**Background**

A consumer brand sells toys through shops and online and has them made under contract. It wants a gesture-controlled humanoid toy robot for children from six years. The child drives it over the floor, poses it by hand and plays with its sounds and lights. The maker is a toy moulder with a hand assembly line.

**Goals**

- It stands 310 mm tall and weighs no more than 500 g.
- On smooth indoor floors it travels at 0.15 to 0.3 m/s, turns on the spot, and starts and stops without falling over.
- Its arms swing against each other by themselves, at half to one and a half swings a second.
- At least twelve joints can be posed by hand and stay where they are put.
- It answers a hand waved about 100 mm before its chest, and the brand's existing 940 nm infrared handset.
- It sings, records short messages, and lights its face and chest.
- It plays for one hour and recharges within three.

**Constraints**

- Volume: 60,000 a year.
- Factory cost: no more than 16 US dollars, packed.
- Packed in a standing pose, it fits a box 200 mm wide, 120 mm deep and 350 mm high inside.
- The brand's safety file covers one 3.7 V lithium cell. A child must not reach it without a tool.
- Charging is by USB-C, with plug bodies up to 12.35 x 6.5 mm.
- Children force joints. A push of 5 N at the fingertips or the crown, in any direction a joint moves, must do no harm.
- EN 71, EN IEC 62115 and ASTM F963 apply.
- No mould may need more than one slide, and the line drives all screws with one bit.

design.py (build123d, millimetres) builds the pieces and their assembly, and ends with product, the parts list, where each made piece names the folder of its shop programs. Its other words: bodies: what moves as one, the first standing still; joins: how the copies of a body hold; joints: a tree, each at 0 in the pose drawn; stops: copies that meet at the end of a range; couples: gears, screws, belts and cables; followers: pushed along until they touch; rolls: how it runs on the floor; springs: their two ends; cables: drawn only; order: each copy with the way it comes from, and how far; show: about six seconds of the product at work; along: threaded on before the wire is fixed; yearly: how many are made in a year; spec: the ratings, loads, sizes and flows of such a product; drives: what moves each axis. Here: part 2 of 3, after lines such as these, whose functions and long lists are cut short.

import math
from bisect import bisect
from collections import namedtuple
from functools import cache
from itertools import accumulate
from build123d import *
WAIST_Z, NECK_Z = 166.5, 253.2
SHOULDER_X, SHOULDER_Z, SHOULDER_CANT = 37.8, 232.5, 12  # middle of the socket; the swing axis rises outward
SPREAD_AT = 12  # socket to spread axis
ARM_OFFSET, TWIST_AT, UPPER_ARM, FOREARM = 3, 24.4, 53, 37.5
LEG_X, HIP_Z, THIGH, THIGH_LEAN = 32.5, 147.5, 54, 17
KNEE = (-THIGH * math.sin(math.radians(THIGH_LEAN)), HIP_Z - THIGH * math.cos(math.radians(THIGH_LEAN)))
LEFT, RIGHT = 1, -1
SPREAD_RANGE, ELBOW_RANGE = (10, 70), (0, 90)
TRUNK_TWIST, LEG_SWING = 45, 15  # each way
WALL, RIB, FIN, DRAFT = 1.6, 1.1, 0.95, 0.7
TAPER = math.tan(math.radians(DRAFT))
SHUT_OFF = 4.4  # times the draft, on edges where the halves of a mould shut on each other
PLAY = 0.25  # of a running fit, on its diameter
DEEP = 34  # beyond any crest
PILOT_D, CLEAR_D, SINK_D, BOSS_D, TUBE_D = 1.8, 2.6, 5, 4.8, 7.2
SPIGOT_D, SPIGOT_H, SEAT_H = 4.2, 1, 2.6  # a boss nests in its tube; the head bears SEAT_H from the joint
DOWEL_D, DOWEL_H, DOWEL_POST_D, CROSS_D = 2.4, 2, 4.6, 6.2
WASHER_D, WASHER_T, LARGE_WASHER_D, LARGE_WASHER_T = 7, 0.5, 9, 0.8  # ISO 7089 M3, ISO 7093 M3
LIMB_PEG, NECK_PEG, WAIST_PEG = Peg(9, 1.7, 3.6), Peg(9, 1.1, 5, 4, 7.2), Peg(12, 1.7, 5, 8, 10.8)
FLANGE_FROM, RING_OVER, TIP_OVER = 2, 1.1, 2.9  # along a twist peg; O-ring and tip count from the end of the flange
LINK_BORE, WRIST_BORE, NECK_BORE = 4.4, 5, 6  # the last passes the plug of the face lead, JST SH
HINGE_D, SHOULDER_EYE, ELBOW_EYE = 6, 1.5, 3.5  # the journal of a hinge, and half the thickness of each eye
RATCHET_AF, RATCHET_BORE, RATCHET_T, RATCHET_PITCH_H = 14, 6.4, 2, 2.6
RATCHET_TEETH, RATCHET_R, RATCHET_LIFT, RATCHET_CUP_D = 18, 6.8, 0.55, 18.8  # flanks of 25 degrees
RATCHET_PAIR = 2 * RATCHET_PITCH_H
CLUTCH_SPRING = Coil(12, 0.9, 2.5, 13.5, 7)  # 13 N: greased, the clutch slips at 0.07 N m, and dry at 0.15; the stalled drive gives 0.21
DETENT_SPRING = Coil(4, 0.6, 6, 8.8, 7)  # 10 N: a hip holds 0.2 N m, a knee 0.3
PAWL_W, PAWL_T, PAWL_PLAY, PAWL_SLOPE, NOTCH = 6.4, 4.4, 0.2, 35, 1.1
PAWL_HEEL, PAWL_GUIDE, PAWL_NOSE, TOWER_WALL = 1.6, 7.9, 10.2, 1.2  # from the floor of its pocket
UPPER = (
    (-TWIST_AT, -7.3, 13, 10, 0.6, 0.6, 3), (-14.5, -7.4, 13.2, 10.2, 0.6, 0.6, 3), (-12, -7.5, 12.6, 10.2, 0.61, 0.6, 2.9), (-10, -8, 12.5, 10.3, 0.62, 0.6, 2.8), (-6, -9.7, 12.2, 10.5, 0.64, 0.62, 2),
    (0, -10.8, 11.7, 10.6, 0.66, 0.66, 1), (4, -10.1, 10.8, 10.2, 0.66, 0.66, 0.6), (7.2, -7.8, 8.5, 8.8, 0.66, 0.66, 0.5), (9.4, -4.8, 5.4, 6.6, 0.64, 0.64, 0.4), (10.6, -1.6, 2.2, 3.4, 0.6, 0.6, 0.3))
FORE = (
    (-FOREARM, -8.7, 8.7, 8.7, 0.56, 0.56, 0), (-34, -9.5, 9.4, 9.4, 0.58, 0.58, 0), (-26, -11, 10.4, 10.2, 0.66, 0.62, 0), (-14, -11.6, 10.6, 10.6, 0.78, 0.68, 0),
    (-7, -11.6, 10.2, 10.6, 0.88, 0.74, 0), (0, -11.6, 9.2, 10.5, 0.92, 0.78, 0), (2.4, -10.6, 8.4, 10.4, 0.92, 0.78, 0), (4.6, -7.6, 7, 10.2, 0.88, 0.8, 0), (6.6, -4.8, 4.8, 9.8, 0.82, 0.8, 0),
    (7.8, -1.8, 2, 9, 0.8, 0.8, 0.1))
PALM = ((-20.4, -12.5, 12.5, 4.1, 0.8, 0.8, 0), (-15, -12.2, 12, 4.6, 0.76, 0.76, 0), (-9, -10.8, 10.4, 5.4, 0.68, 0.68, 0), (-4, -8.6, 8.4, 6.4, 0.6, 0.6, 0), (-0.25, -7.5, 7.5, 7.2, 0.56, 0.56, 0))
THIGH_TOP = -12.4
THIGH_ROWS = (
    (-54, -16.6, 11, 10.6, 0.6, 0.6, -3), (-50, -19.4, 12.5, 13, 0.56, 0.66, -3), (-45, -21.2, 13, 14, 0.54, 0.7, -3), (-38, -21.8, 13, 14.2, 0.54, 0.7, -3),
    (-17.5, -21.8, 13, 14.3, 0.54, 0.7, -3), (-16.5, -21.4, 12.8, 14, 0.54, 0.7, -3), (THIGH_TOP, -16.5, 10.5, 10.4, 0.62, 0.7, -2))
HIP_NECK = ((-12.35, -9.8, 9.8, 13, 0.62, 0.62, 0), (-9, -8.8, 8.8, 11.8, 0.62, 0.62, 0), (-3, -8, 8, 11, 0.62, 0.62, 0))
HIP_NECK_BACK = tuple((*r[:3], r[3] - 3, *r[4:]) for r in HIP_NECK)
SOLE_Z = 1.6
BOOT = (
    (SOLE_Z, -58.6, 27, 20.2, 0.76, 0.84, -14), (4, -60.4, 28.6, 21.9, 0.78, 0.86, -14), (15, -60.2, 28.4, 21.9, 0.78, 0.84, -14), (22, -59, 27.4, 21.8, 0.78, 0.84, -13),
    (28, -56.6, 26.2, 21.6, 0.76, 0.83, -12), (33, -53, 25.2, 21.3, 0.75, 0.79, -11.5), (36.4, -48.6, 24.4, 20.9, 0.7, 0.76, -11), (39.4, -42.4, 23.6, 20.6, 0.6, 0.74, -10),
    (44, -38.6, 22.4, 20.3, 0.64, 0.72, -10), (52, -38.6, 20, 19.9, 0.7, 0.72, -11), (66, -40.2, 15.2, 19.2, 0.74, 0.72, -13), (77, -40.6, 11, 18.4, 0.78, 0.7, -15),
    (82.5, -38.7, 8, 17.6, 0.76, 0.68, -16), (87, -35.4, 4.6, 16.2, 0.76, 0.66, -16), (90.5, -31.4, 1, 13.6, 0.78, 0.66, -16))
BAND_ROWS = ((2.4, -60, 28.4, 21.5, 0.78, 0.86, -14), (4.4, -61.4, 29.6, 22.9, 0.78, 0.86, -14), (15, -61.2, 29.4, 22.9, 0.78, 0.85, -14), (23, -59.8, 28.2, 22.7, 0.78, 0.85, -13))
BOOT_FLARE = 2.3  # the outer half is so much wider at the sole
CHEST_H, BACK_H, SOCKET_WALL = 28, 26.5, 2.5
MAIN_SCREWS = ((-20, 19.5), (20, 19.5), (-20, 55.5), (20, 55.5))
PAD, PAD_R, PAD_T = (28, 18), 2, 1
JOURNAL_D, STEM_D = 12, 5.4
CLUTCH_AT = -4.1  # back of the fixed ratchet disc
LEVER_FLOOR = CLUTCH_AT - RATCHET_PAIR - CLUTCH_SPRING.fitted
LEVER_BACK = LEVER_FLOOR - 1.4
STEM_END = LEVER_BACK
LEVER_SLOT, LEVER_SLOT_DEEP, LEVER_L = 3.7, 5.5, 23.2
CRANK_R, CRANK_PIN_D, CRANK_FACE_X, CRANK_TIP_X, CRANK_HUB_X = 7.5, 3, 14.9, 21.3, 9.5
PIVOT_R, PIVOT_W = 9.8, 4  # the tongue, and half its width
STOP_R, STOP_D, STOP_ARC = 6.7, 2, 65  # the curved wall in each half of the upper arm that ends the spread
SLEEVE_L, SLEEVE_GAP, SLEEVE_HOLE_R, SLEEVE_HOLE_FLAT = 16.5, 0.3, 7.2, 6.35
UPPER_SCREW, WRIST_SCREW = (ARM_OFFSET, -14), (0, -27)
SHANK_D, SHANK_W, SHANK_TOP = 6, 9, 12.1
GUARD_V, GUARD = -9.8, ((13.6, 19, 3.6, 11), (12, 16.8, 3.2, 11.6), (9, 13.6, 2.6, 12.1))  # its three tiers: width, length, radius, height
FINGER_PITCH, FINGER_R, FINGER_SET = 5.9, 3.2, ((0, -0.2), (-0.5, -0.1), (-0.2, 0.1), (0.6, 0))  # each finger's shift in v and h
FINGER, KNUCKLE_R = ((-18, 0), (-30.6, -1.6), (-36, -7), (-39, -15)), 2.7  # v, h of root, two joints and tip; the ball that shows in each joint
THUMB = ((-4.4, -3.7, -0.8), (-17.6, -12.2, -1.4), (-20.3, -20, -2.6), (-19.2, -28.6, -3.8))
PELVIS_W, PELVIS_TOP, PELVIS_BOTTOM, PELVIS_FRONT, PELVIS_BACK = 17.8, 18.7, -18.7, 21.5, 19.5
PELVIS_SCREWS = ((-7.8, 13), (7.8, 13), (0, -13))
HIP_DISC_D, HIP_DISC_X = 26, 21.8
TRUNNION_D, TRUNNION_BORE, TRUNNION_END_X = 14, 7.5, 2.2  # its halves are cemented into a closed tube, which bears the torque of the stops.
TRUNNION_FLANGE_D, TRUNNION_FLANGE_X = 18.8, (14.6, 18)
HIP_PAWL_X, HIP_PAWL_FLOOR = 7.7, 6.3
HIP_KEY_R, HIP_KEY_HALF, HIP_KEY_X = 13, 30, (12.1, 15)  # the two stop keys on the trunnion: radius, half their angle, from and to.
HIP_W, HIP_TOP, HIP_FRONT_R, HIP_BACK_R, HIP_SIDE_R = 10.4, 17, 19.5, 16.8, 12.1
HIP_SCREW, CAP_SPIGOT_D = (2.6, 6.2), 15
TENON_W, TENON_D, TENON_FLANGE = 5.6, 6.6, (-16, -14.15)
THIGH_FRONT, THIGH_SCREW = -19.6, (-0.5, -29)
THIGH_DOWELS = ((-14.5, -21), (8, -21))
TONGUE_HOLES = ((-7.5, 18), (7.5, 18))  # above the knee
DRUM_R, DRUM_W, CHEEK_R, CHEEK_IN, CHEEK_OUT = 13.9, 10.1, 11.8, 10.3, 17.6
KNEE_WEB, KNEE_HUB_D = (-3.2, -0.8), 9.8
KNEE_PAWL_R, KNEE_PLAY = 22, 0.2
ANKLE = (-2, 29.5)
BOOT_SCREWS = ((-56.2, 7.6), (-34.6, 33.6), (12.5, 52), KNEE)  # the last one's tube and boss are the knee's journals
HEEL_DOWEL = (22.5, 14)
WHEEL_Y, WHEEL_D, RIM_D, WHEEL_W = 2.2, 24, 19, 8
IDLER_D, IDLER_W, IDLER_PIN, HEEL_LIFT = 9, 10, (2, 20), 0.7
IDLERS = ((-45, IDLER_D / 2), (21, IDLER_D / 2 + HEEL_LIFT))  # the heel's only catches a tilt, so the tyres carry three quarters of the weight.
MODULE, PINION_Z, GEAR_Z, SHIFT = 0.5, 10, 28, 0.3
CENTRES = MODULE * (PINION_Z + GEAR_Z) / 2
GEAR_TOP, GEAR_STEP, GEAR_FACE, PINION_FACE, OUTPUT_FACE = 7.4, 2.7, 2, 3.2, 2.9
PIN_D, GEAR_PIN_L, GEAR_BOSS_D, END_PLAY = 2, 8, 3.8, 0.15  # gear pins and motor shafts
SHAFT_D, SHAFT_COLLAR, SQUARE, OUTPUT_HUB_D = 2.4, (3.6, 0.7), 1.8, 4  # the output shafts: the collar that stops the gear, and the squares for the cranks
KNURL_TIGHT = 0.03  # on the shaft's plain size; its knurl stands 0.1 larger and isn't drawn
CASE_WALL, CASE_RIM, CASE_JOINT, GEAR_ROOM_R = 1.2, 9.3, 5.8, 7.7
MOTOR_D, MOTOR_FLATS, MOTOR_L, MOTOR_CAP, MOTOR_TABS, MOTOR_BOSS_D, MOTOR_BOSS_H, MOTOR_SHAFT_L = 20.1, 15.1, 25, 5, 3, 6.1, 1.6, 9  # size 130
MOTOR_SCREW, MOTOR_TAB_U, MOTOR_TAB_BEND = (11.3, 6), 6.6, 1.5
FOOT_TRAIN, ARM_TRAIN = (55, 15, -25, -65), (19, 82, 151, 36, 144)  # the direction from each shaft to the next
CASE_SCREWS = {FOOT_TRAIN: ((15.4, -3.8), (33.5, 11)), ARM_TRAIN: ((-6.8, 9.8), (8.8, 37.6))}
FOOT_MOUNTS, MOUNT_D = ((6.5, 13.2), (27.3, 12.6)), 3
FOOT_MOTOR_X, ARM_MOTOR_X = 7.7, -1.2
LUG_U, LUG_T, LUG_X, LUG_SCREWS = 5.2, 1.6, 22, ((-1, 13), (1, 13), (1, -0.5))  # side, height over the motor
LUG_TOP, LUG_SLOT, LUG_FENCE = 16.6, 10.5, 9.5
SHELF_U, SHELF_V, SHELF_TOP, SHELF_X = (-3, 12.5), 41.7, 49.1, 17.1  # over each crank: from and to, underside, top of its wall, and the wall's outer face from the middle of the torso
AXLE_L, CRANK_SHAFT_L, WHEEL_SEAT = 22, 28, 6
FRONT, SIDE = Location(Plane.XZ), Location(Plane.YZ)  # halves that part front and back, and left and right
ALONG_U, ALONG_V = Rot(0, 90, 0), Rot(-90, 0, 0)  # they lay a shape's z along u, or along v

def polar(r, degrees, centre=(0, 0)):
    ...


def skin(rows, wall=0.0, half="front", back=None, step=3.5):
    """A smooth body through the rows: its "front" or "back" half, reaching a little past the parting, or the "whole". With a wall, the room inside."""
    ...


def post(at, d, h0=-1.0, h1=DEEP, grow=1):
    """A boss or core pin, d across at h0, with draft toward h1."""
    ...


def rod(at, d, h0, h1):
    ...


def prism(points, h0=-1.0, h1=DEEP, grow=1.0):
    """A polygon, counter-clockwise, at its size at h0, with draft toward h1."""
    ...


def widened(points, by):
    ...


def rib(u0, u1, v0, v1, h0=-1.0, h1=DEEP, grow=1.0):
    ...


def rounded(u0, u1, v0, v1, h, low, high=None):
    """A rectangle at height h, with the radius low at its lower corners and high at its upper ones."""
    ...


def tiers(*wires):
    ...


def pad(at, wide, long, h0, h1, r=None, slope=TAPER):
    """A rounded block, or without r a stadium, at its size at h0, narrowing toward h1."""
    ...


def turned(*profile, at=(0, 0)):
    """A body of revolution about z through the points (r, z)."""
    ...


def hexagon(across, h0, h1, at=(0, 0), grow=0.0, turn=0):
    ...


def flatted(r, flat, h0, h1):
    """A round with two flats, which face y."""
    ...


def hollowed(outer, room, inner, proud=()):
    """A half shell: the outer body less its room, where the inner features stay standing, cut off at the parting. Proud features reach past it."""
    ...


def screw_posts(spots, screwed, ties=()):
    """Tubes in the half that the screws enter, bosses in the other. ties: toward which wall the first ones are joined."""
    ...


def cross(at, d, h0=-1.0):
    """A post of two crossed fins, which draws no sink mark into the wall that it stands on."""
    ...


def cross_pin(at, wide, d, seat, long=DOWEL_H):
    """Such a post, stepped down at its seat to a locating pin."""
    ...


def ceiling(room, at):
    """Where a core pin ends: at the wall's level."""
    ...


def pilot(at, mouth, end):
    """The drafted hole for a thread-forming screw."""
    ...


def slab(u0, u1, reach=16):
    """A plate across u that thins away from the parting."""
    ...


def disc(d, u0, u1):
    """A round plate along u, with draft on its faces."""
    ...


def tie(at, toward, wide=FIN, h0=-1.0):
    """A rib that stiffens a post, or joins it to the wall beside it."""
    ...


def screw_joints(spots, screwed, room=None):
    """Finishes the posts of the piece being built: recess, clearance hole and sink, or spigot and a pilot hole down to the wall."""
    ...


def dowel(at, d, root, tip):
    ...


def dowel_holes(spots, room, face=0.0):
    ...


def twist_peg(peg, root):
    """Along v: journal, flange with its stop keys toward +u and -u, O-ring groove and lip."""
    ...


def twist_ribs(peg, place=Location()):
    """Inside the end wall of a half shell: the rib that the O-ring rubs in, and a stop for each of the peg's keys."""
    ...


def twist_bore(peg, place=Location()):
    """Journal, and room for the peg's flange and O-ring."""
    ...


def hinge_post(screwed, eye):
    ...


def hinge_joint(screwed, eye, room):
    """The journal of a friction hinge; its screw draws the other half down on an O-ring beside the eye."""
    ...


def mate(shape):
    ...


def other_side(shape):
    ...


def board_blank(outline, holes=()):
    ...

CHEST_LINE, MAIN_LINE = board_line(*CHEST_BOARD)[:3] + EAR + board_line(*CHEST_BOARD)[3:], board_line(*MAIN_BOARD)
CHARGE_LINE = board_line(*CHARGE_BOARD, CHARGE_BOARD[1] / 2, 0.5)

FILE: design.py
def make_main_board():
    return board_blank(MAIN_LINE, MAIN_SCREWS)


def make_charge_board():
    return board_blank(CHARGE_LINE)


def make_cell_pad():
    with BuildPart() as tape:
        with BuildSketch():
            RectangleRounded(*PAD, PAD_R)
        extrude(amount=PAD_T)
    return tape.part


# ================================================================ clutches, detents and shoulders
def make_ratchet_disc():
    """Two of these, face to face and greased, make the slip clutch of a shoulder.."""
    half = 180 / RATCHET_TEETH
    with BuildPart() as disc:
        with BuildSketch():
            RegularPolygon(RATCHET_AF / 2, 6, major_radius=False)
        extrude(amount=RATCHET_T)
        Cylinder(RATCHET_R, RATCHET_PITCH_H + RATCHET_LIFT / 2 - 0.06, align=(Align.CENTER, Align.CENTER, Align.MIN))

        def notch(r):  # flanks and roots all run to one point on the axis
            rise = RATCHET_LIFT / 2 * r / RATCHET_R
            tips = [(*polar(r, a), RATCHET_PITCH_H + rise) for a in (0, 2 * half)]
            return Wire.make_polygon([tips[0], (*polar(r * math.cos(math.radians(half)), half), RATCHET_PITCH_H - rise), tips[1], (*tips[1][:2], 4), (*tips[0][:2], 4)])
        gap = Rot(0, 0, -half / 2) * tiers(notch(2.8), notch(RATCHET_R + 0.2))
        for k in range(2):
            add([Rot(0, 0, 2 * half * i) * gap for i in range(k, RATCHET_TEETH, 2)], mode=Mode.SUBTRACT)
        Cylinder(RATCHET_BORE / 2, 10, mode=Mode.SUBTRACT)
    return disc.part


def spring(sizes):
    # the room that the coil fills when fitted
    with BuildPart() as coil:
        with BuildSketch():
            Circle(sizes.d / 2)
            Circle(sizes.d / 2 - sizes.wire, mode=Mode.SUBTRACT)
        extrude(amount=sizes.fitted)
    return coil.part


def make_detent_spring():
    return spring(DETENT_SPRING)


def make_clutch_spring():
    return spring(CLUTCH_SPRING)


def roof(x):
    """The height of a pawl's flank."""
    return PAWL_NOSE - abs(x) * math.tan(math.radians(PAWL_SLOPE))


def make_detent_pawl():
    """z from the floor of its pocket, x the way the joint moves. It straddles its spring, and its nose seats on both flanks of a notch.."""
    w, fork = PAWL_W / 2, DETENT_SPRING.d / 2 + 0.1
    side = [(w, roof(w)), (w - 0.08, PAWL_HEEL + 0.3), (w - 0.35, PAWL_HEEL), (fork + 0.2, PAWL_HEEL), (fork, PAWL_HEEL + 0.3), (fork, DETENT_SPRING.fitted)]
    with BuildPart() as pawl:
        with BuildSketch(Plane.XZ) as outline:
            Polygon((0, PAWL_NOSE), *((-x, z) for x, z in side), *side[::-1], align=None)
            fillet(outline.vertices().sort_by(Axis.Y)[-1], 0.8)
        extrude(amount=PAWL_T / 2, both=True)
    return pawl.part


TOWER = ((PAWL_W + PAWL_PLAY) / 2 + TOWER_WALL, PAWL_T / 2 + PAWL_PLAY + TOWER_WALL)  # half the sizes of a pawl's guide
TRACKS = (FIN - PAWL_T / 2 - 0.4, PAWL_T / 2 + 0.4 - FIN)  # the two notched ribs under a pawl's nose


def pawl_pocket():
    """With a lead-in; the pawl tapers with its draft."""
    x, y = (size - TOWER_WALL for size in TOWER)
    tier = lambda z, more: Wire.make_polygon([(a * (x + more), b * (y + more), z) for a, b in ((-1, -1), (1, -1), (1, 1), (-1, 1))])
    return tiers(tier(0, -0.8 * TAPER * PAWL_GUIDE), tier(PAWL_GUIDE - 0.3, 0), tier(PAWL_GUIDE + 0.1, 0.4))


def notch():
    return Pos(0, 0, 0.01) * FRONT * prism([(0, PAWL_NOSE), (-2.2, roof(2.2)), (2.2, roof(2.2))], -4, 4, 0)


def arc_slot(centre, radius, a0, a1, d, h0, h1, grow=0):
    """A curved slot or wall, d across at h0."""
    def wire(half, h):
        arc = lambda r, middle, angles: Edge.make_three_point_arc(*((*polar(r, a, middle), h) for a in angles))
        return Wire([arc(radius + half, centre, (a0, (a0 + a1) / 2, a1)), arc(half, polar(radius, a1, centre), (a1, a1 + 90, a1 + 180)),
                     arc(radius - half, centre, (a1, (a0 + a1) / 2, a0)), arc(half, polar(radius, a0, centre), (a0 + 180, a0 + 270, a0))])
    return tiers(wire(d / 2, h0), wire(d / 2 + grow * TAPER * (h1 - h0), h1))


def make_shoulder_pivot():
    """u along the swing axis: stem, ratchet pocket, journal, flange, and the tongue on which the arm spreads."""
    inside, eye = -SOCKET_WALL - 0.3, (SPREAD_AT, 0)
    tongue = lambda less, h: Rot(0, 0, 90) * rounded(less - PIVOT_R, PIVOT_R - less, -SPREAD_AT - PIVOT_R + less, -1 - less / 3, h, PIVOT_R - less, 0.3)
    with BuildPart() as pivot:
        add([disc(RATCHET_CUP_D, CLUTCH_AT - RATCHET_T, inside), ALONG_U * rod((0, 0), JOURNAL_D, inside - 0.5, 0.6), disc(22, 0.1, 1.5)])
        add(tiers(tongue(0.1, -PIVOT_W), tongue(0, 0), tongue(0.1, PIVOT_W)))
        add([tiers(tongue(1.5, way * SHOULDER_EYE), tongue(1.45, way * (PIVOT_W + 0.1))) for way in (1, -1)], mode=Mode.SUBTRACT)
        add([ALONG_U * hexagon(RATCHET_AF + 0.15, -10, CLUTCH_AT), ALONG_U * post((0, 0), JOURNAL_D - 3.2, -0.2, -10)], mode=Mode.SUBTRACT)
        add(ALONG_U * post((0, 0), STEM_D, STEM_END, 0))
        first, last = (a - SHOULDER_CANT - 90 for a in SPREAD_RANGE)
        slack = math.degrees(0.15 / STOP_R)
        add([ALONG_U * pilot((0, 0), STEM_END, -3), rod(eye, HINGE_D + 0.2, -5, 5), arc_slot(eye, STOP_R, first - STOP_ARC + slack, last - slack, STOP_D + 0.35, -5, 5)], mode=Mode.SUBTRACT)
    return pivot.part


def make_shoulder_lever():
    """z along the swing axis. The cup guides the clutch."""
    r, top, wide = RATCHET_CUP_D / 2, CLUTCH_AT - RATCHET_PAIR + RATCHET_T, LEVER_SLOT + 2.8
    with BuildPart() as lever:
        add(post((0, 0), 2 * r + 0.12, LEVER_BACK, top, -1))
        add(pad((0, -LEVER_L / 2 - 1.4), wide, LEVER_L, LEVER_BACK, LEVER_FLOOR, slope=0))
        add(pad((0, -LEVER_L / 2 - 1.4), wide, LEVER_L, LEVER_BACK, LEVER_BACK - LEVER_SLOT_DEEP))
        add([pad((0, -LEVER_L / 2 + 2), LEVER_SLOT, LEVER_L + 4, LEVER_BACK, LEVER_BACK - 7, slope=-TAPER), post((0, 0), WASHER_D + 0.8, LEVER_BACK, LEVER_BACK - 7)], mode=Mode.SUBTRACT)
        add([hexagon(RATCHET_AF + 0.15, LEVER_FLOOR, top + 1, grow=0.8), rod((0, 0), STEM_D + PLAY, LEVER_BACK - 1, top)], mode=Mode.SUBTRACT)
    return lever.part


def make_crank():
    """It is pressed on a square of the shaft, down to the shoulder.."""
    face = CRANK_FACE_X - CRANK_HUB_X
    with BuildPart() as crank:
        with BuildSketch(Plane.XY.offset(face - 2)):
            Circle(4)
            with Locations((0, CRANK_R)):
                Circle(2.2)
            make_hull()
        extrude(amount=2)
        add(post((0, 0), 5.2, 0, face - 1.9))
        add(dowel((0, CRANK_R), CRANK_PIN_D, face, CRANK_TIP_X - CRANK_HUB_X))
        add(square_bore(face), mode=Mode.SUBTRACT)
    return crank.part


# ================================================================ arms
TWIST = Pos(ARM_OFFSET, -TWIST_AT)
WRIST = Pos(0, -FOREARM)


def upper_body(wall=0.0):
    return skin(UPPER, wall, step=2.4)


def shoulder_slot(more=0.0):
    """The fork for the pivot's tongue."""
    corners = [(-20, -PIVOT_R - 0.9), (7, -PIVOT_R - 0.9), (9, -4.6), (20, -4.6), (20, 20), (-20, 20)]
    return prism(widened(corners, more), -2, PIVOT_W + 0.25 + more, -1)


def end_bevel(r, wide):
    """Round the end of a link, on a twist axis."""
    return ALONG_V * turned((r - wide - 1, -1), (r + 4, -1), (r + 4, wide + 4))


def upper_half(screwed):
    room = upper_body(WALL)
    with BuildPart() as arm:
        inner = [hinge_post(screwed, SHOULDER_EYE), *screw_posts([UPPER_SCREW], screwed), *twist_ribs(LIMB_PEG, TWIST)]
        stop = arc_slot((0, 0), STOP_R, -90 - STOP_ARC, -90, STOP_D, -0.5, 12, 1)
        add(hollowed(upper_body(), room.fuse(shoulder_slot()), [*inner, stop]))
        add([twist_bore(LIMB_PEG, TWIST), TWIST * end_bevel(10.2, 0.7)], mode=Mode.SUBTRACT)
        screw_joints([UPPER_SCREW], screwed, room)
        hinge_joint(screwed, SHOULDER_EYE, room)
    return arm.part


@cache
def make_left_upper_arm_front():
    return upper_half(False)


@cache
def make_left_upper_arm_back():
    return mate(upper_half(True))


def make_right_upper_arm_front():
    return other_side(make_left_upper_arm_front())


def make_right_upper_arm_back():
    return other_side(make_left_upper_arm_back())


SLEEVE_LIP = UPPER_ARM - TWIST_AT - SLEEVE_GAP - SHANK_TOP - 1.2  # below the sleeve's top


def make_arm_sleeve():
    with BuildPart() as sleeve:
        with BuildSketch(Plane.XZ):
            Polygon((9.9, 0), (10.4, -0.6), (10.8, -6), (10.7, -13.2), (9.1, -SLEEVE_L), (8, -SLEEVE_L), (7.9, -SLEEVE_LIP), (0, -SLEEVE_LIP),
                    (0, 1.4 - SLEEVE_LIP), (8, 1.4 - SLEEVE_LIP), (9, -12.6), (9.15, -0.2), (9.3, 0), align=None)
        revolve(axis=Axis.Z)
        add(Pos(0, 0, -6) * ALONG_U * pad((0, 0), 8.4, 6.4, 9.6, 11.7, 2.4, 0.45))  # the button on its outer side
        add(flatted(SLEEVE_HOLE_R, SLEEVE_HOLE_FLAT, -20, -10), mode=Mode.SUBTRACT)
    return sleeve.part


def make_elbow_link():
    """v up the upper arm, h along the elbow axis: eye, shank, seat for the sleeve, twist peg."""
    seat, peg = SHANK_TOP + 1.2, UPPER_ARM - TWIST_AT
    with BuildPart() as link:
        add(Pos(0, peg) * twist_peg(LIMB_PEG, seat - peg))
        add([ALONG_V * rod((0, 0), 15.4, SHANK_TOP, seat), ALONG_V * Rot(0, 0, 90) * flatted(SLEEVE_HOLE_R - 0.1, SLEEVE_HOLE_FLAT - 0.1, seat, seat + 1.4)])
        with BuildSketch(Plane.XZ.offset(-4.9)):
            Polygon(*((a * (SHANK_D / 2 - TAPER * abs(h)), h) for a in (1, -1) for h in (-a * SHANK_W / 2, 0, a * SHANK_W / 2)), align=None)
            fillet([corner for corner in vertices() if corner.Y], 1.1)
        extrude(amount=4.9 - seat + 0.5)
        for way in (1, -1):
            add(post((0, 0), 10, 0, way * ELBOW_EYE, -1))
            add(rib(0.05 - SHANK_D / 2, SHANK_D / 2 - 0.05, 3.2, 5.2, 0, way * ELBOW_EYE, -1))  # neck
            add(rib(-1, 1, 6.2, SHANK_TOP - 0.6, way * 1.2, way * 5), mode=Mode.SUBTRACT)
        add([rod((0, 0), HINGE_D + 0.2, -5, 5), ALONG_V * post((0, 0), LINK_BORE, seat + 1, peg + 8)], mode=Mode.SUBTRACT)
    return link.part


def fore_body(wall=0.0, outer=False):
    facet = widened([(-9.2, 6), (-16, 6), (-16, -7), (-12.1, -7), (-10.7, -5.4)], wall)  # it passes under the sleeve when the elbow is bent
    body = skin(FORE, wall, step=2.6).cut(prism(facet, -2, 14, 2))
    if not outer:
        return body
    (wide, long, r, _), high = GUARD[0], GUARD[1][3] - wall if wall else GUARD[0][3]
    inset = wall and wall + 0.4
    return body.fuse(pad((0, GUARD_V), wide - 2 * inset, long - 2 * inset, 7, high, r - inset, 0.12))  # the guard on its outer side


def elbow_slot(more=0.0):
    """The ends of this slot stop the elbow."""
    return rib(-20, SHANK_D / 2 + 0.08 + more, -SHANK_D / 2 - 0.08 - more, 20, -2, SHANK_W / 2 + 0.25 + more, -1)


def fore_half(screwed):
    room = fore_body(WALL, not screwed)
    with BuildPart() as arm:
        inner = [hinge_post(screwed, ELBOW_EYE), *screw_posts([WRIST_SCREW], screwed), *twist_ribs(LIMB_PEG, WRIST)]
        add(hollowed(fore_body(0, not screwed), room.fuse(elbow_slot()), inner))
        if not screwed:
            add([pad((0, GUARD_V), wide, long, high - 0.7, high, r, 0.4) for wide, long, r, high in GUARD[1:]])
        add([twist_bore(LIMB_PEG, WRIST), WRIST * end_bevel(9, 1.3)], mode=Mode.SUBTRACT)
        screw_joints([WRIST_SCREW], screwed, room)
        hinge_joint(screwed, ELBOW_EYE, room)
    return arm.part


@cache
def make_left_forearm_outer():
    return fore_half(False)


@cache
def make_right_forearm_inner():
    return fore_half(True)


def make_right_forearm_outer():
    return mate(make_left_forearm_outer())


def make_left_forearm_inner():
    return mate(make_right_forearm_inner())


def wrist_tenon(more, *rows):
    return ALONG_V * tiers(*(rounded(-u - more, u + more, -h - more, h + more, v, h - 0.6 + more) for v, u, h in ((-0.25, 5.5, 4.7), (-5.5, 5.4, 4.6), *rows)))


def make_wrist_peg():
    with BuildPart() as peg:
        add(twist_peg(LIMB_PEG, -1))
        add(wrist_tenon(0))
        add(ALONG_V * post((0, 0), WRIST_BORE, LIMB_PEG.top + TIP_OVER + 0.1, -6), mode=Mode.SUBTRACT)
    return peg.part


def digit(points, r):
    """Phalanges between ball knuckles; the last one runs out to a rounded tip."""
    points, parts = [Vector(p) for p in points], []
    for k, (a, b) in enumerate(zip(points, points[1:])):
        place, long = Plane(a, x_dir=(b - a).cross(Vector(0.2, 0.3, 1)), z_dir=b - a), (b - a).length
        if k:
            parts.append(place * Solid.make_sphere(r + 0.1))
        if b is points[-1]:
            side = [Edge.make_line((0, 0, long), (0, 0, 0)), Edge.make_line((0, 0, 0), (r, 0, 0)), Edge.make_bezier((r, 0, 0), (r, 0, 0.55 * long), (0.75 * r, 0, long), (0, 0, long))]
            parts.append(place * Solid.revolve(Face(Wire(side)), 360, Axis.Z))
        else:
            parts.append(Solid.make_cylinder(r, long, place))
    return parts[0].fuse(*parts[1:])


def knuckle_grooves():
    """Across the backs of the fingers, open toward +h."""
    grooves = []
    for (v0, h0), (v, h), (v1, h1) in zip(FINGER, FINGER[1:], FINGER[2:]):
        out = math.degrees(math.atan2(v1 - v0, h1 - h0)) + 90
        root = polar(FINGER_R - 1.5, out, (h, v))[::-1]
        grooves.append(Location(Plane.YZ) * prism([root, (root[0] - 4, root[1] + 0.3), (root[0] + 0.2, root[1] + 4)][::-1], -13, 13, 0))
    return grooves


def thumb_grooves():
    """One round each phalanx, past its knuckle."""
    r, points = FINGER_R + 0.2, [Vector(p) for p in THUMB]
    groove = turned((r - 0.45, 1.7), (r + 0.5, 0.6), (r + 0.5, 2.8))
    return [Plane(a, z_dir=b - a) * groove for a, b in zip(points[1:], points[2:])]


@cache
def make_left_hand():
    with BuildPart() as hand:
        finger = digit([(0, v, h) for v, h in FINGER], FINGER_R)
        add(skin(PALM, 0, "whole"))
        for k, (drop, lift) in enumerate(FINGER_SET):
            add(Pos((k - 1.5) * FINGER_PITCH, drop, lift) * finger)
        add(knuckle_grooves(), mode=Mode.SUBTRACT)
        add([Pos((k - 1.5) * FINGER_PITCH, v + drop, h + lift) * Solid.make_sphere(KNUCKLE_R) for k, (drop, lift) in enumerate(FINGER_SET) for v, h in FINGER[1:3]])
        add(digit(THUMB, FINGER_R + 0.2).cut(*thumb_grooves()))
        add(wrist_tenon(0.05, (-16, 4, 1.2)), mode=Mode.SUBTRACT)
    return hand.part


def make_right_hand():
    return mate(make_left_hand())


# ================================================================ pelvis and hips
def pelvis_body(wall=0.0, half="front"):
    deep = PELVIS_FRONT if half == "front" else PELVIS_BACK
    tier = lambda h, side, low, r: rounded(side + wall - PELVIS_W, PELVIS_W - side - wall, PELVIS_BOTTOM + low + wall, PELVIS_TOP - wall - TAPER * h, h, r - wall, 2.4 - wall)
    body = tiers(tier(-0.3 - wall / 4, 0, 0, 6), tier(deep - 6 - wall / 3, 0.2, 0.2, 6), tier(deep - wall, 2, 4.8 - wall / 2, 13))
    brow = [Edge.make_three_point_arc((-25, 6, deep - wall + 0.05), (-25, 13.5 - wall / 2, deep - 2.4 - wall), (-25, 20 - wall, deep - 8.6 - wall / 2))]
    corners = [brow[0] @ 1, (-25, 24, deep - 9), (-25, 24, DEEP), (-25, 6, DEEP), brow[0] @ 0]
    return body.cut(Solid.extrude(Face(Wire(brow + [Edge.make_line(a, b) for a, b in zip(corners, corners[1:])])), (50, 0, 0)))


def hip_bore(more=0.0):
    return ALONG_U * rod((0, 0), TRUNNION_D + PLAY + 2 * more, -HIP_DISC_X - 1, HIP_DISC_X + 1)


def sector(r, a0, a1, u0, u1):
    """A slice of a round plate along u, between two angles that count from +v toward +h."""
    return ALONG_U * Pos(0, 0, u0) * Rot(0, 0, 90 + a0) * Solid.make_cylinder(r, u1 - u0, angle=a1 - a0)


def hip_pawl(x, tilt=0):
    """Where the pawl of a hip stands, in a back half."""
    return Pos(x, 0) * Rot(tilt, 0, 0) * Pos(0, 0, HIP_PAWL_FLOOR) * Rot(0, 0, 90)


def hip_ribs(screwed):
    """For the left trunnion: its inner bearing, the stop of its keys, and in the back half the three notches of its detent.."""
    x, free, wide = HIP_KEY_X[0] + 0.3, HIP_KEY_HALF + LEG_SWING, 9.8
    stop = rib(x, 20, -wide, wide, grow=0.75).cut(rib(x + 1.2, 21, RIB - wide, wide - RIB, grow=-0.75), *(sector(20, a, a + free + 20, 10, 21) for a in (-20, 180 - free)))
    ribs = [rib(TRUNNION_END_X + 0.2, TRUNNION_END_X + 1.4, -8.3, 8.3, grow=0.75), stop]
    if screwed:
        notches = [hip_pawl(HIP_PAWL_X, THIGH_LEAN + k * LEG_SWING) * notch() for k in (-1, 0, 1)]
        land = ALONG_U * rod((0, 0), 2 * (HIP_PAWL_FLOOR + PAWL_NOSE - NOTCH), 0, 20)
        ribs += [rib(HIP_PAWL_X + u - RIB / 2, HIP_PAWL_X + u + RIB / 2, -11, 2.6, 11.6, grow=0.75).cut(land, *notches) for u in TRACKS]
    return ribs


def pelvis_half(half):
    screwed, r, room = half == "back", HIP_DISC_D / 2, pelvis_body(WALL, half)
    with BuildPart() as pelvis:
        ribs = hip_ribs(screwed)
        add(hollowed(pelvis_body(0, half), room, [*ribs, *map(other_side, ribs), *screw_posts(PELVIS_SCREWS, screwed, (90, 90, -90))]))
        boss = ALONG_U * turned((0, PELVIS_W - 0.6), (r, PELVIS_W - 0.6), (r, HIP_DISC_X - 2.6), (r - 3.6, HIP_DISC_X + 1), (0, HIP_DISC_X + 1)) & slab(0, HIP_DISC_X)
        add([boss, other_side(boss), Pos(0, WAIST_Z - HIP_Z) * twist_peg(WAIST_PEG, -1)])
        split(bisect_by=Plane.XY)
        flange_room = disc(TRUNNION_FLANGE_D + 0.6, TRUNNION_FLANGE_X[0] - 0.6, TRUNNION_FLANGE_X[1] + 0.2)
        add([flange_room, other_side(flange_room), hip_bore(), ALONG_V * rod((0, 0), WAIST_PEG.d - 3.2, 15.5, 30)], mode=Mode.SUBTRACT)
        screw_joints(PELVIS_SCREWS, screwed, room)
    return pelvis.part


def make_pelvis_front():
    return pelvis_half("front")


def make_pelvis_back():
    return mate(pelvis_half("back"))


def hip_body(wall=0.0, half="front"):
    wide, radius = HIP_W - wall, (HIP_FRONT_R if half == "front" else HIP_BACK_R) - wall
    tier = lambda h, less: rounded(less - wide, wide - less, -0.5 - wide + less, HIP_TOP - wall - less, h, wide - less, 2.2 - wall)
    block = tiers(tier(-0.4 - wall / 4, 0), tier(radius + 1, TAPER * radius)) & ALONG_U * rod((0, 0), 2 * radius, -20, 20)
    if not wall:
        block = block.chamfer(0.7, None, [e for e in max(block.faces().filter_by(GeomType.CYLINDER), key=lambda f: f.area).edges() if e.bounding_box().max.Z > 1])
    if half == "front":  # its top lies level
        block = block.cut(Pos(0, HIP_TOP - 0.1 - wall * 1.05) * Rot(THIGH_LEAN, 0, 0) * rib(-20, 20, 0, 20, -5, 30, 0))
    neck = skin(HIP_NECK, 0, half, HIP_NECK_BACK) if not wall else rib(wall - TENON_W, TENON_W - wall, TENON_FLANGE[0] - 1, -6, -1, TENON_D - wall, -1)
    return block.fuse(neck)


def hip_half(half):
    screwed, room, (k0, k1) = half == "back", hip_body(WALL, half), (x - LEG_X for x in HIP_KEY_X)
    lean, pawl = -THIGH_LEAN if screwed else THIGH_LEAN, hip_pawl(HIP_PAWL_X - LEG_X)
    with BuildPart() as hip:
        cheeks = [disc(2 * HIP_SIDE_R, u, u + 1.9) for u in (0.1 - HIP_W, HIP_W - 2)]
        tenon = [rib(-TENON_W, TENON_W, TENON_FLANGE[0] + 0.2, -10, -0.5, TENON_D, -1), rib(-TENON_W - 1.2, TENON_W + 1.2, *TENON_FLANGE, -0.5, TENON_D + 0.9, -1)]
        add(hollowed(hip_body(0, half).fuse(*cheeks, *tenon), room, screw_posts([HIP_SCREW], screwed)))
        add([disc(TRUNNION_D, TRUNNION_END_X - LEG_X, 1 - HIP_W), disc(TRUNNION_FLANGE_D, *(x - LEG_X for x in TRUNNION_FLANGE_X))])
        plate = slab(k0, k1) & rib(k0 - 1, k1 + 1, THIGH_TOP + 0.2, 20, -1, 20, -1)  # the thigh passes under it
        add([sector(HIP_KEY_R, a + lean - HIP_KEY_HALF, a + lean + HIP_KEY_HALF, k0 - 1, k1 + 1) & plate for a in (0, 180)])  # stop keys
        if screwed:
            add(pawl * rib(-TOWER[0], TOWER[0], -TOWER[1], TOWER[1], PAWL_GUIDE, 1 - HIP_PAWL_FLOOR, 0.75))
            add(pawl * pawl_pocket(), mode=Mode.SUBTRACT)
        else:
            shield = tiers(rounded(-6.4, 6.4, -7.4, 6.2, 17.4, 6.4, 1.4), rounded(-6, 6, -7, 5.8, 22, 6, 1))
            for raised, high in ((shield, 0.5), (post((0, -0.9), 7.2, 18.5, 22, -8), 1)):  # the shield and its button
                add(raised & ALONG_U * rod((0, 0), 2 * (HIP_FRONT_R + high), -20, 20))
        split(bisect_by=Plane.XY)
        add([ALONG_U * rod((0, 0), TRUNNION_BORE, -LEG_X, -5), ALONG_U * rod((0, 0), CAP_SPIGOT_D + 0.1, HIP_W - 3, HIP_W + 1) & slab(HIP_W - 2.4, 20)], mode=Mode.SUBTRACT)  # for the leads, and the cap
        screw_joints([HIP_SCREW], screwed, room)
    return hip.part


@cache
def make_left_hip_front():
    return hip_half("front")


@cache
def make_left_hip_back():
    return mate(hip_half("back"))


def make_right_hip_front():
    return other_side(make_left_hip_front())


def make_right_hip_back():
    return other_side(make_left_hip_back())


def make_hip_cap():
    r, spigot = HIP_SIDE_R - 0.1, CAP_SPIGOT_D / 2
    with BuildPart() as cap:
        with BuildSketch(Plane.XZ):
            Polygon((0, 3), (7.4, 3), (8.2, 4.1), (9.6, 4.1), (r, 1.4), (r, 0), (r - 1.5, 0), (r - 1.6, 1), (spigot + 1.2, 2.2), (spigot + 0.05, 1.6), (spigot, -1.3), (spigot - 0.3, -1.7),
                    (spigot - 1.2, -1.7), (spigot - 1.3, 1.5), (0, 1.5), align=None)
        revolve(axis=Axis.Z)
    return cap.part

# ================================================================ thighs, knees and boots
def thigh_body(wall=0.0):
    facets = widened([(-30, -70), (THIGH_FRONT, -70), (THIGH_FRONT, -17.8), (-8, -7.4), (-30, -7.4)], wall - 0.03)
    return skin(THIGH_ROWS, wall, step=2).cut(prism(facets, -2, 16, 1.5))


def thigh_openings(more=0.0):
    knee = (0, -THIGH)
    hollow = [(3, -THIGH - 4), (20, -THIGH - 4), (20, -THIGH + 12), (3, -THIGH + 5)]  # of the knee
    return [post(knee, 2 * (DRUM_R + 0.3 + more), CHEEK_IN + more, -2), post(knee, 2 * (CHEEK_R + 0.3 + more), 20, -2), prism(widened(hollow, more), 20, -2),
            rib(-TENON_D - 0.1 - more, TENON_D + 0.1 + more, THIGH_TOP - 3, 0, TENON_W + 0.15 + more, -2)]


def thigh_half(screwed):
    holders, room, (low, high) = [(u, v - THIGH) for u, v in TONGUE_HOLES], thigh_body(WALL), KNEE_WEB
    with BuildPart() as thigh:
        sockets = [*(post(at, DOWEL_POST_D, 0) for at in THIGH_DOWELS), *(post(at, DOWEL_POST_D, -low) for at in holders), *(tie(at, 90, h0=0.3 - low) for at in holders)]
        pins = [*(cross_pin(at, DOWEL_POST_D, DOWEL_D, 0) for at in THIGH_DOWELS), *(cross_pin(at, CROSS_D, DOWEL_D, high, high - low + DOWEL_H) for at in holders)]
        add(hollowed(thigh_body(), room, screw_posts([THIGH_SCREW], screwed), sockets if screwed else pins))
        add((Pos(0, -34) * Rot(0, -90, 0) * pad((0, 0), 5.2, 18.4, -THIGH_FRONT - 0.5, -THIGH_FRONT + 0.7, slope=0.3)).split(Plane.XY))  # the raised strip
        add(thigh_openings(), mode=Mode.SUBTRACT)
        screw_joints([THIGH_SCREW], screwed, room)
        if screwed:
            add(dowel_holes(THIGH_DOWELS, room) + dowel_holes(holders, room, -low), mode=Mode.SUBTRACT)
    return thigh.part


@cache
def make_left_thigh_outer():
    return thigh_half(False)


@cache
def make_right_thigh_inner():
    return thigh_half(True)


def make_right_thigh_outer():
    return mate(make_left_thigh_outer())


def make_left_thigh_inner():
    return mate(make_right_thigh_inner())


KNEE_PAWL = Pos(0, -KNEE_PAWL_R, KNEE_WEB[0] + PAWL_GUIDE) * Rot(180, 0, 0)  # in the drum


def make_knee_drum():
    """z outward along the knee axis. Its tongue is cemented in the thigh; its arm guides the pawl, and swings between two stops in the boot."""
    r, w, hub, (low, high), (wide, long) = DRUM_R, DRUM_W, KNEE_HUB_D / 2, KNEE_WEB, TOWER
    with BuildPart() as drum:
        with BuildSketch(Plane.XZ):
            Polygon((r - 1.5, -w), (r - 1.1, -w), (r - 0.1, 2 - w), (r, low), (r, high), (r - 0.15, w - 2), (r - 1.1, w), (r - 1.5, w), (r - 1.7, high), (hub, high), (hub - 0.05, 1.4),
                    (hub - 0.9, 2.2), (hub - 1, w), (0, w), (0, -w), (hub, -w), (hub + 0.1, low), (r - 1.7, low), align=None)
        revolve(axis=Axis.Z)
        with BuildSketch(Plane.XY.offset(low)):
            with Locations((0, 16)):
                RectangleRounded(21, 10.2, 3)
        extrude(amount=high - low)
        arm = rib(-wide, wide, -KNEE_PAWL_R - long, 1 - r, low, low + PAWL_GUIDE + 1.4, -0.75)
        add(arm.cut(rib(TOWER_WALL - wide, wide - TOWER_WALL, long - KNEE_PAWL_R, 0, high, w), KNEE_PAWL * pawl_pocket()))
        add([post((0, 0), TUBE_D + KNEE_PLAY, 0.2, -15), post((0, 0), BOSS_D + KNEE_PLAY, 0, 15), *(rod(at, DOWEL_D + 0.1, -5, 5) for at in TONGUE_HOLES)], mode=Mode.SUBTRACT)
        add(rib(-4, 4, -20, 20, low - 2, -15).cut(rod((0, 0), 20, -20, 0)), mode=Mode.SUBTRACT)  # way for the motor leads
    return drum.part


def boot_skin(rows, outer, wall=0.0):
    flared = tuple((*r[:3], r[3] + BOOT_FLARE * min(1, (96 - r[0]) / 66), *r[4:]) for r in rows)
    return skin(rows, wall, "back" if outer else "front", flared)


def boot_body(outer, wall=0.0):
    scoop = widened([(-70, 32), (-47, 36.8), (-32.4, 39.2), (-39.4, 86), (-70, 86)], wall)  # the flat of the shin, down to the instep
    rim = ((16.6, 15), (16.5, 21.8), (12.8, 25.4), (10.4, 25.4), (9.6, 23.9), (0, 23.9))
    hollow = ((15, 15), (14.9, 21), (13, 22.3), (0, 22.3))
    ankle = Pos(0, 0, 1.6 * outer) * turned((0, 15), *(hollow if wall else rim), at=ANKLE)
    return boot_skin(BOOT, outer, wall).cut(prism(scoop, -2, 28, 3)).fuse(ankle)


def sole_band(outer):
    """The raised edge of the sole, stepped at the toe and under the ankle."""
    side = prism([(-70, 0), (40, 0), (40, 11.4), (17, 11.4), (10, 20.4), (-29, 19), (-36, 10.8), (-70, 10.8)], -2, 28, -1.5)
    toe = Location(Plane((0, 0, 0), x_dir=(0, 0, -1), z_dir=(1, 0, 0))) * prism([(-11.4, 9), (2, 9), (2, 15.5), (-7.6, 15.3)], -70, -50, 0)
    (band,) = (boot_skin(BAND_ROWS, outer) & side.fuse(toe)).solids()
    return band.chamfer(0.7, None, [edge for edge in band.edges() if edge.geom_type != GeomType.LINE and edge.bounding_box().min.Y > 10])


def knee_ribs(screwed):
    """The three notches of the knee's detent in the inner half, and the two stops of the drum's arm in the outer half.."""
    swung = lambda k: Pos(*KNEE) * Rot(0, 0, k * LEG_SWING - THIGH_LEAN)
    if screwed:
        floor, middle, half = -KNEE_WEB[0] - PAWL_GUIDE, -90 - THIGH_LEAN, LEG_SWING + 6
        notches = [swung(k) * Pos(0, -KNEE_PAWL_R, floor) * notch() for k in (-1, 0, 1)]
        return [arc_slot(KNEE, KNEE_PAWL_R + r, middle - half, middle + half, RIB, floor + PAWL_NOSE - NOTCH, DEEP, 0.75).cut(*notches) for r in TRACKS]
    wide, long = TOWER
    channel = lambda k: rib(k * wide, k * 30, -long, long, grow=0.75).cut(rib(k * (wide + RIB), k * 31, RIB - long, long - RIB, grow=-0.75))
    return [swung(k) * Pos(0, -KNEE_PAWL_R) * channel(k) for k in (-1, 1)]


def boot_openings(more=0.0):
    """For the knee drum and the wheels."""
    wheel = WHEEL_D / 2 - 2.6 + more
    return [post(KNEE, 2 * (DRUM_R + 0.1 + more), CHEEK_IN + more / 10, -2, SHUT_OFF), rib(WHEEL_Y - wheel, WHEEL_Y + wheel, 0, SOLE_Z + 2.2, 7.2 + more, -2, SHUT_OFF),
            *(rib(y - IDLER_D / 2 - 0.3 - more, y + IDLER_D / 2 + 0.3 + more, 0, SOLE_Z + 2.3, IDLER_W / 2 + 0.3 + more, -2, SHUT_OFF) for y, _ in IDLERS)]


@cache
def boot_shell(outer):
    """Shin and foot in one, with the cheek of the knee."""
    with BuildPart() as boot:
        cheek = turned((0, CHEEK_IN), (CHEEK_R, CHEEK_IN), (CHEEK_R - 0.7, CHEEK_OUT - 2.4), (CHEEK_R - 3, CHEEK_OUT), (0, CHEEK_OUT), at=KNEE)
        add([boot_body(outer), sole_band(outer), cheek])
        add(Pos(*KNEE, CHEEK_OUT - 0.4) * Rot(0, 0, 40) * pad((0, 0), 11, 1.6, 0, 1, slope=0), mode=Mode.SUBTRACT)  # the sunken slot
    return boot.part


def boot_half(screwed, lid_side):
    """The gearbox lies the same way in both feet: lid_side is the half toward +x."""
    y, z = motor_spot(FOOT_TRAIN, (WHEEL_Y, WHEEL_D / 2))
    seat = FOOT_MOTOR_X + CASE_RIM + CASE_WALL if lid_side else -FOOT_MOTOR_X - case_floor(FOOT_TRAIN) + CASE_WALL
    room, cheek_room = boot_body(not screwed, WALL), post(KNEE, 19, CHEEK_OUT - WALL, 5)
    with BuildPart() as boot:
        inner = [*screw_posts(BOOT_SCREWS[:-1], screwed, (180, 100)), tie(BOOT_SCREWS[0], 180, BOSS_D - 1.2), *(post(at, 4.6, IDLER_W / 2 + 0.3) for at in IDLERS),
                 *knee_ribs(screwed), post(KNEE, 2 * CHEEK_R + 0.1, CHEEK_IN)]
        pins = [post(HEEL_DOWEL, DOWEL_POST_D, 0) if screwed else cross_pin(HEEL_DOWEL, DOWEL_POST_D, DOWEL_D, 0), *(cross_pin((y + u, z + v), CROSS_D, MOUNT_D, seat, 1.7) for u, v in FOOT_MOUNTS)]
        corner = CASE_SCREWS[FOOT_TRAIN][1]
        relief = [rib(WHEEL_Y - 12, WHEEL_Y + 6, SOLE_Z + 1.3, 6, seat + 0.2, -1), post((y + corner[0], z + corner[1]), 10.8, seat + 0.2, -1)] if lid_side else []  # for the gearbox
        add(hollowed(boot_shell(not screwed), room.fuse(*relief) if relief else room, inner, pins))
        add([*boot_openings(), cheek_room], mode=Mode.SUBTRACT)
        add([h & rod(KNEE, 20, -1, CHEEK_OUT - 1) for h in (post(KNEE, TUBE_D if screwed else BOSS_D, 0), cross(KNEE, KNEE_HUB_D, CHEEK_IN - 0.1))])
        add([hole for at in IDLERS for hole in (post(at, IDLER_PIN[0] + 0.02, IDLER_PIN[1] / 2 + 0.2, 0), post(at, 1.5, IDLER_PIN[1] / 2, ceiling(room, at), -0.75))], mode=Mode.SUBTRACT)
        screw_joints(BOOT_SCREWS[:-1], screwed, room)
        screw_joints([KNEE], screwed, Pos(0, 0, -0.3) * cheek_room)
        if screwed:
            add(dowel_holes([HEEL_DOWEL], room), mode=Mode.SUBTRACT)
    return boot.part


def make_left_boot_outer():
    return boot_half(False, True)


def make_left_boot_inner():
    return mate(boot_half(True, False))


def make_right_boot_outer():
    return mate(boot_half(False, False))


def make_right_boot_inner():
    return boot_half(True, True)


# ================================================================ gearboxes and wheels
def shafts(train):
    """From the motor to the output."""
    return list(accumulate(train, lambda at, way: polar(CENTRES, way, at), initial=(0, 0)))


def motor_spot(train, output):
    return tuple(a - b for a, b in zip(output, shafts(train)[-1]))


def gear_foot(k):
    """The underside of the k-th compound gear, counted from 1."""
    return GEAR_TOP - GEAR_FACE - PINION_FACE - (k - 1) * GEAR_STEP


def output_foot(train):
    return gear_foot(len(train) - 1)


def case_floor(train):
    return gear_foot(len(train) - 1) - 1


def phases(train):
    """The angle at which each shaft stands, so that every tooth lies in a gap."""
    return list(accumulate(train, lambda turn, way: way + 180 + ((way - turn) * PINION_Z - 180) / GEAR_Z, initial=0))


def toothed(teeth, shift, thinner):
    """An involute outline of 20 degrees, with a tooth on +x."""
    pitch, alpha = MODULE * teeth / 2, math.radians(20)
    base, tip, root = pitch * math.cos(alpha), pitch + MODULE * (0.95 + shift), pitch - MODULE * (1.25 - shift)
    involute = lambda a: math.tan(a) - a
    half = lambda r: math.degrees((math.pi / 2 + 2 * shift * math.tan(alpha) - thinner / MODULE) / teeth + involute(alpha) - involute(math.acos(min(base / r, 1))))
    radii, edges = [max(base, root), (max(base, root) + tip) / 2, tip], []
    for k in range(teeth):
        up, down = ([polar(r, 360 * k / teeth + way * half(r)) for r in radii[::-way]] for way in (-1, 1))
        feet = [polar(root, 360 * k / teeth + a) for a in (-half(root), half(root), 360 / teeth - half(root))]
        edges += [Edge.make_three_point_arc(*up), Edge.make_line(up[-1], down[0]), Edge.make_three_point_arc(*down), Edge.make_line(feet[1], feet[2])]
        if root < base:
            edges += [Edge.make_line(feet[0], up[0]), Edge.make_line(down[-1], feet[1])]
    return Face(Wire(edges))


def pinion_outline():
    return toothed(PINION_Z, SHIFT, 0.03)


def gear_outline():
    return toothed(GEAR_Z, -SHIFT, 0.07)


def press_bore(d, h0, h1):
    """A bore that is tight on a knurled shaft, with a lead-in at each end."""
    r = (d - KNURL_TIGHT) / 2
    return turned((0, h0 - 1), (r + 0.25, h0 - 1), (r + 0.25, h0), (r, h0 + 0.3), (r, h1 - 0.3), (r + 0.25, h1), (r + 0.25, h1 + 1), (0, h1 + 1))


def square_bore(long):
    """Tight on a square of the crank shaft, with a lead-in."""
    tier = lambda h, across: Wire.make_polygon([(*polar(across / math.sqrt(2), a), h) for a in (45, 135, 225, 315)])
    return tiers(tier(-0.1, SQUARE + 0.3), tier(0.4, SQUARE - 0.05), tier(long + 1, SQUARE - 0.05))


def make_motor_pinion():
    with BuildPart() as pinion:
        extrude(pinion_outline(), 4, dir=(0, 0, 1))
        add(press_bore(PIN_D, 0, 4), mode=Mode.SUBTRACT)
    return pinion.part


def make_compound_gear():
    with BuildPart() as gear:
        extrude(pinion_outline(), PINION_FACE, dir=(0, 0, 1))
        extrude(Pos(0, 0, PINION_FACE) * gear_outline(), GEAR_FACE, dir=(0, 0, 1))
        Cylinder(PIN_D / 2 + 0.07, 20, mode=Mode.SUBTRACT)
    return gear.part


OUTPUT_L = 6


def make_output_gear():
    with BuildPart() as gear:
        extrude(gear_outline(), OUTPUT_FACE, dir=(0, 0, 1))
        add(post((0, 0), OUTPUT_HUB_D, OUTPUT_L, OUTPUT_FACE - 0.1))
        add(press_bore(SHAFT_D, 0, OUTPUT_L), mode=Mode.SUBTRACT)
    return gear.part


def motor_seat(more, h0, h1, grow):
    wire = lambda out, h: flatted(MOTOR_D / 2 + out, MOTOR_FLATS / 2 + out, h, h + 1).faces().sort_by(Axis.Z)[0].outer_wire()
    return tiers(wire(more, h0), wire(more + grow * TAPER * abs(h1 - h0), h1))


def case_outline(train, out, h):
    """A belt round the motor, the gears and the screws."""
    rounds = [((0, 0), 3.5), *((at, GEAR_ROOM_R) for at in shafts(train)[1:]), *((at, TUBE_D / 2 + 0.3) for at in CASE_SCREWS[train]),
              *(((u, v), 4) for u in (-6.5, 6.5) for v in (-4, 4))]
    reach = lambda a: max(rounds, key=lambda c: sum(p * q for p, q in zip(c[0], polar(1, a))) + c[1])
    ring = [c for c, last in ((reach(a), reach(a - 0.5)) for a in (k / 2 for k in range(720))) if c != last]
    normals = [math.degrees(math.atan2(b[1] - a[1], b[0] - a[0]) - math.acos((r - s) / math.dist(a, b))) for (a, r), (b, s) in zip(ring, ring[1:] + ring[:1])]
    arcs = [Edge.make_three_point_arc(*((*polar(r + out, a + t * ((b - a) % 360), at), h) for t in (0, 0.5, 1))) for (at, r), a, b in zip(ring, normals[-1:] + normals, normals)]
    return Wire([e for a, b in zip(arcs, arcs[1:] + arcs[:1]) for e in (a, Edge.make_line(a @ 1, b @ 0))])


def case_body(train, out, h0, h1):
    return tiers(*(case_outline(train, out - TAPER * abs(CASE_RIM - h), h) for h in (h0, h1)))


def lug(root, side, low):
    """A plate along z, with open slots for the keys and screws of the torso's back, and a fence that keeps the leads from the crank."""
    at = side * LUG_X - ARM_MOTOR_X
    section = [(LUG_U + LUG_T, low), (LUG_U + LUG_T, LUG_TOP), (LUG_U - LUG_FENCE, LUG_TOP), (LUG_U - LUG_FENCE, LUG_TOP - 1), (LUG_U, LUG_TOP - 1), (LUG_U, low)]
    plate = prism(section, at, root, 0.75).fuse(rib(LUG_U, LUG_U + LUG_T, low, LUG_TOP, at, at + side * 3, -1))
    slots = [Pos(0, v, at + side * 3) * ALONG_U * pad((0, 0), 2 * LUG_SLOT if side == LEFT else 6 + CLEAR_D, CLEAR_D, 0, 12, slope=0) for s, v in LUG_SCREWS if s == side]
    return plate.cut(*slots)


def lead_shelf(root, side):
    """A shelf over a crank, with a wall at its end and a web at its back. It keeps the cell's leads from crank and lever."""
    (u0, u1), end = SHELF_U, side * SHELF_X - ARM_MOTOR_X
    tier = lambda h, v: Wire.make_polygon([(u0, v, h), (u1, v, h), (u1, v + 1.15, h), (u0, v + 1.15, h)])
    return [tiers(tier(root, SHELF_V), tier(end, SHELF_V + 0.1)), rib(u0, u1, SHELF_V + 0.5, SHELF_TOP, end, end - side, 0),
            rib(u1 - FIN, u1, SHELF_V - 6.2, SHELF_V + 0.5, end - side * 2.5, root, 0.75)]


def gear_case(train):
    floor, spots, screws = case_floor(train), shafts(train), CASE_SCREWS[train]
    with BuildPart() as case:
        add([case_body(train, CASE_WALL, floor - CASE_WALL, CASE_RIM), motor_seat(1.25, -MOTOR_L + 0.3, floor - 0.5, 0.75), post(MOTOR_SCREW, BOSS_D, -MOTOR_L, floor - 0.5)])
        feet = [*(gear_foot(k) for k in range(1, len(train))), output_foot(train) - SHAFT_COLLAR[1]]
        inner = [motor_seat(1.15, CASE_WALL, floor - 0.4, 1.6), *(post(at, GEAR_BOSS_D, h - END_PLAY, floor - 0.4) for at, h in zip(spots[2:], feet[1:])),
                 post(spots[1], GEAR_BOSS_D, feet[0] - END_PLAY, floor - 0.4), *(post(at, BOSS_D, CASE_JOINT, floor - 0.4) for at in screws)]
        add(case_body(train, 0, floor, CASE_RIM + 1).cut(*inner), mode=Mode.SUBTRACT)
        add([dowel(at, SPIGOT_D, CASE_JOINT, CASE_JOINT + SPIGOT_H) for at in screws])
        add([motor_seat(0.05, 0, -MOTOR_L - 1, 0.75), rod((0, 0), MOTOR_BOSS_D + 0.1, -1, 3), pilot(MOTOR_SCREW, -MOTOR_L, -MOTOR_L + 12)], mode=Mode.SUBTRACT)
        add([rod(at, PIN_D + 0.02, h - 1.4, h) for at, h in zip(spots[1:-1], feet)], mode=Mode.SUBTRACT)
        add([rod(spots[-1], SHAFT_D + 0.15, -15, 0), *(pilot(at, CASE_JOINT + SPIGOT_H + 0.2, CASE_JOINT - 7) for at in screws)], mode=Mode.SUBTRACT)
    return case.part


def gear_lid(train):
    spots, screws, top = shafts(train), CASE_SCREWS[train], CASE_RIM + CASE_WALL
    heads = [*(gear_foot(k) + PINION_FACE + GEAR_FACE for k in range(1, len(train))), output_foot(train) + OUTPUT_L]
    with BuildPart() as lid:
        add(case_body(train, CASE_WALL, CASE_RIM, top))
        add([*(post(at, GEAR_BOSS_D, h + END_PLAY, CASE_RIM + 0.1) for at, h in zip(spots[1:-1], heads)), post(spots[-1], BOSS_D, heads[-1] + END_PLAY, CASE_RIM + 0.1)])
        add([post(at, TUBE_D - 0.2, CASE_JOINT, CASE_RIM + 0.1) for at in screws])
        add([*(post(at, PIN_D + 0.08, h, h + 1.7, -0.85) for at, h in zip(spots[1:-1], heads)), post(spots[-1], SHAFT_D + 0.12, top + 0.1, -5, 0.85)], mode=Mode.SUBTRACT)
        with Locations((0, 0, CASE_JOINT)):
            screw_joints(screws, True)
    return lid.part


def foot_mount_holes(h):
    return [rod(at, MOUNT_D + 0.15, h - 2, h + 0.5) for at in FOOT_MOUNTS]


def make_foot_gear_case():
    with BuildPart() as case:
        add(gear_case(FOOT_TRAIN))
        add(foot_mount_holes(case_floor(FOOT_TRAIN)), mode=Mode.SUBTRACT)
    return case.part


def make_foot_gear_lid():
    with BuildPart() as lid:
        add(gear_lid(FOOT_TRAIN))
        add(foot_mount_holes(CASE_RIM + CASE_WALL), mode=Mode.SUBTRACT)
    return lid.part


def make_arm_gear_case():
    with BuildPart() as case:
        add(gear_case(ARM_TRAIN))
        add(lug(case_floor(ARM_TRAIN) - 0.5, -1, MOTOR_FLATS / 2 + 0.7))
        add(lead_shelf(case_floor(ARM_TRAIN) - 0.5, -1))
    return case.part


def make_arm_gear_lid():
    with BuildPart() as lid:
        add(gear_lid(ARM_TRAIN))
        add(lug(CASE_RIM + 0.5, 1, -3.7))
        add(lead_shelf(CASE_RIM + 0.5, 1))
    return lid.part


def pin(d, long):
    with BuildPart() as bar:
        Cylinder(d / 2, long, align=(Align.CENTER, Align.CENTER, Align.MIN))
        chamfer(bar.edges().filter_by(GeomType.CIRCLE), d / 10)
    return bar.part


AXLE_AT = case_floor(FOOT_TRAIN) - CASE_WALL - 0.5 - WHEEL_SEAT  # its end in the wheel, from the motor's face
AXLE_GEAR, CRANK_SHAFT_GEAR = output_foot(FOOT_TRAIN) - AXLE_AT, CRANK_SHAFT_L / 2 + ARM_MOTOR_X + output_foot(ARM_TRAIN)  # where each collar stops its gear


def shaft_collar(gear):
    (d, thick) = SHAFT_COLLAR
    return turned((0, gear - thick), (d / 2 - 0.2, gear - thick), (d / 2, gear - thick + 0.2), (d / 2, gear - 0.2), (d / 2 - 0.2, gear), (0, gear))


def make_wheel_axle():
    with BuildPart() as axle:
        add([pin(SHAFT_D, AXLE_L), shaft_collar(AXLE_GEAR)])
    return axle.part


def make_crank_shaft():
    """The squares at its ends set the cranks half a turn apart."""
    square = CRANK_SHAFT_L / 2 - CRANK_HUB_X
    with BuildPart() as shaft:
        Box(SQUARE, SQUARE, CRANK_SHAFT_L, align=(Align.CENTER, Align.CENTER, Align.MIN))
        add(pin(SHAFT_D, CRANK_SHAFT_L), mode=Mode.INTERSECT)
        add([rod((0, 0), SHAFT_D, square, CRANK_SHAFT_L - square), shaft_collar(CRANK_SHAFT_GEAR)])
    return shaft.part
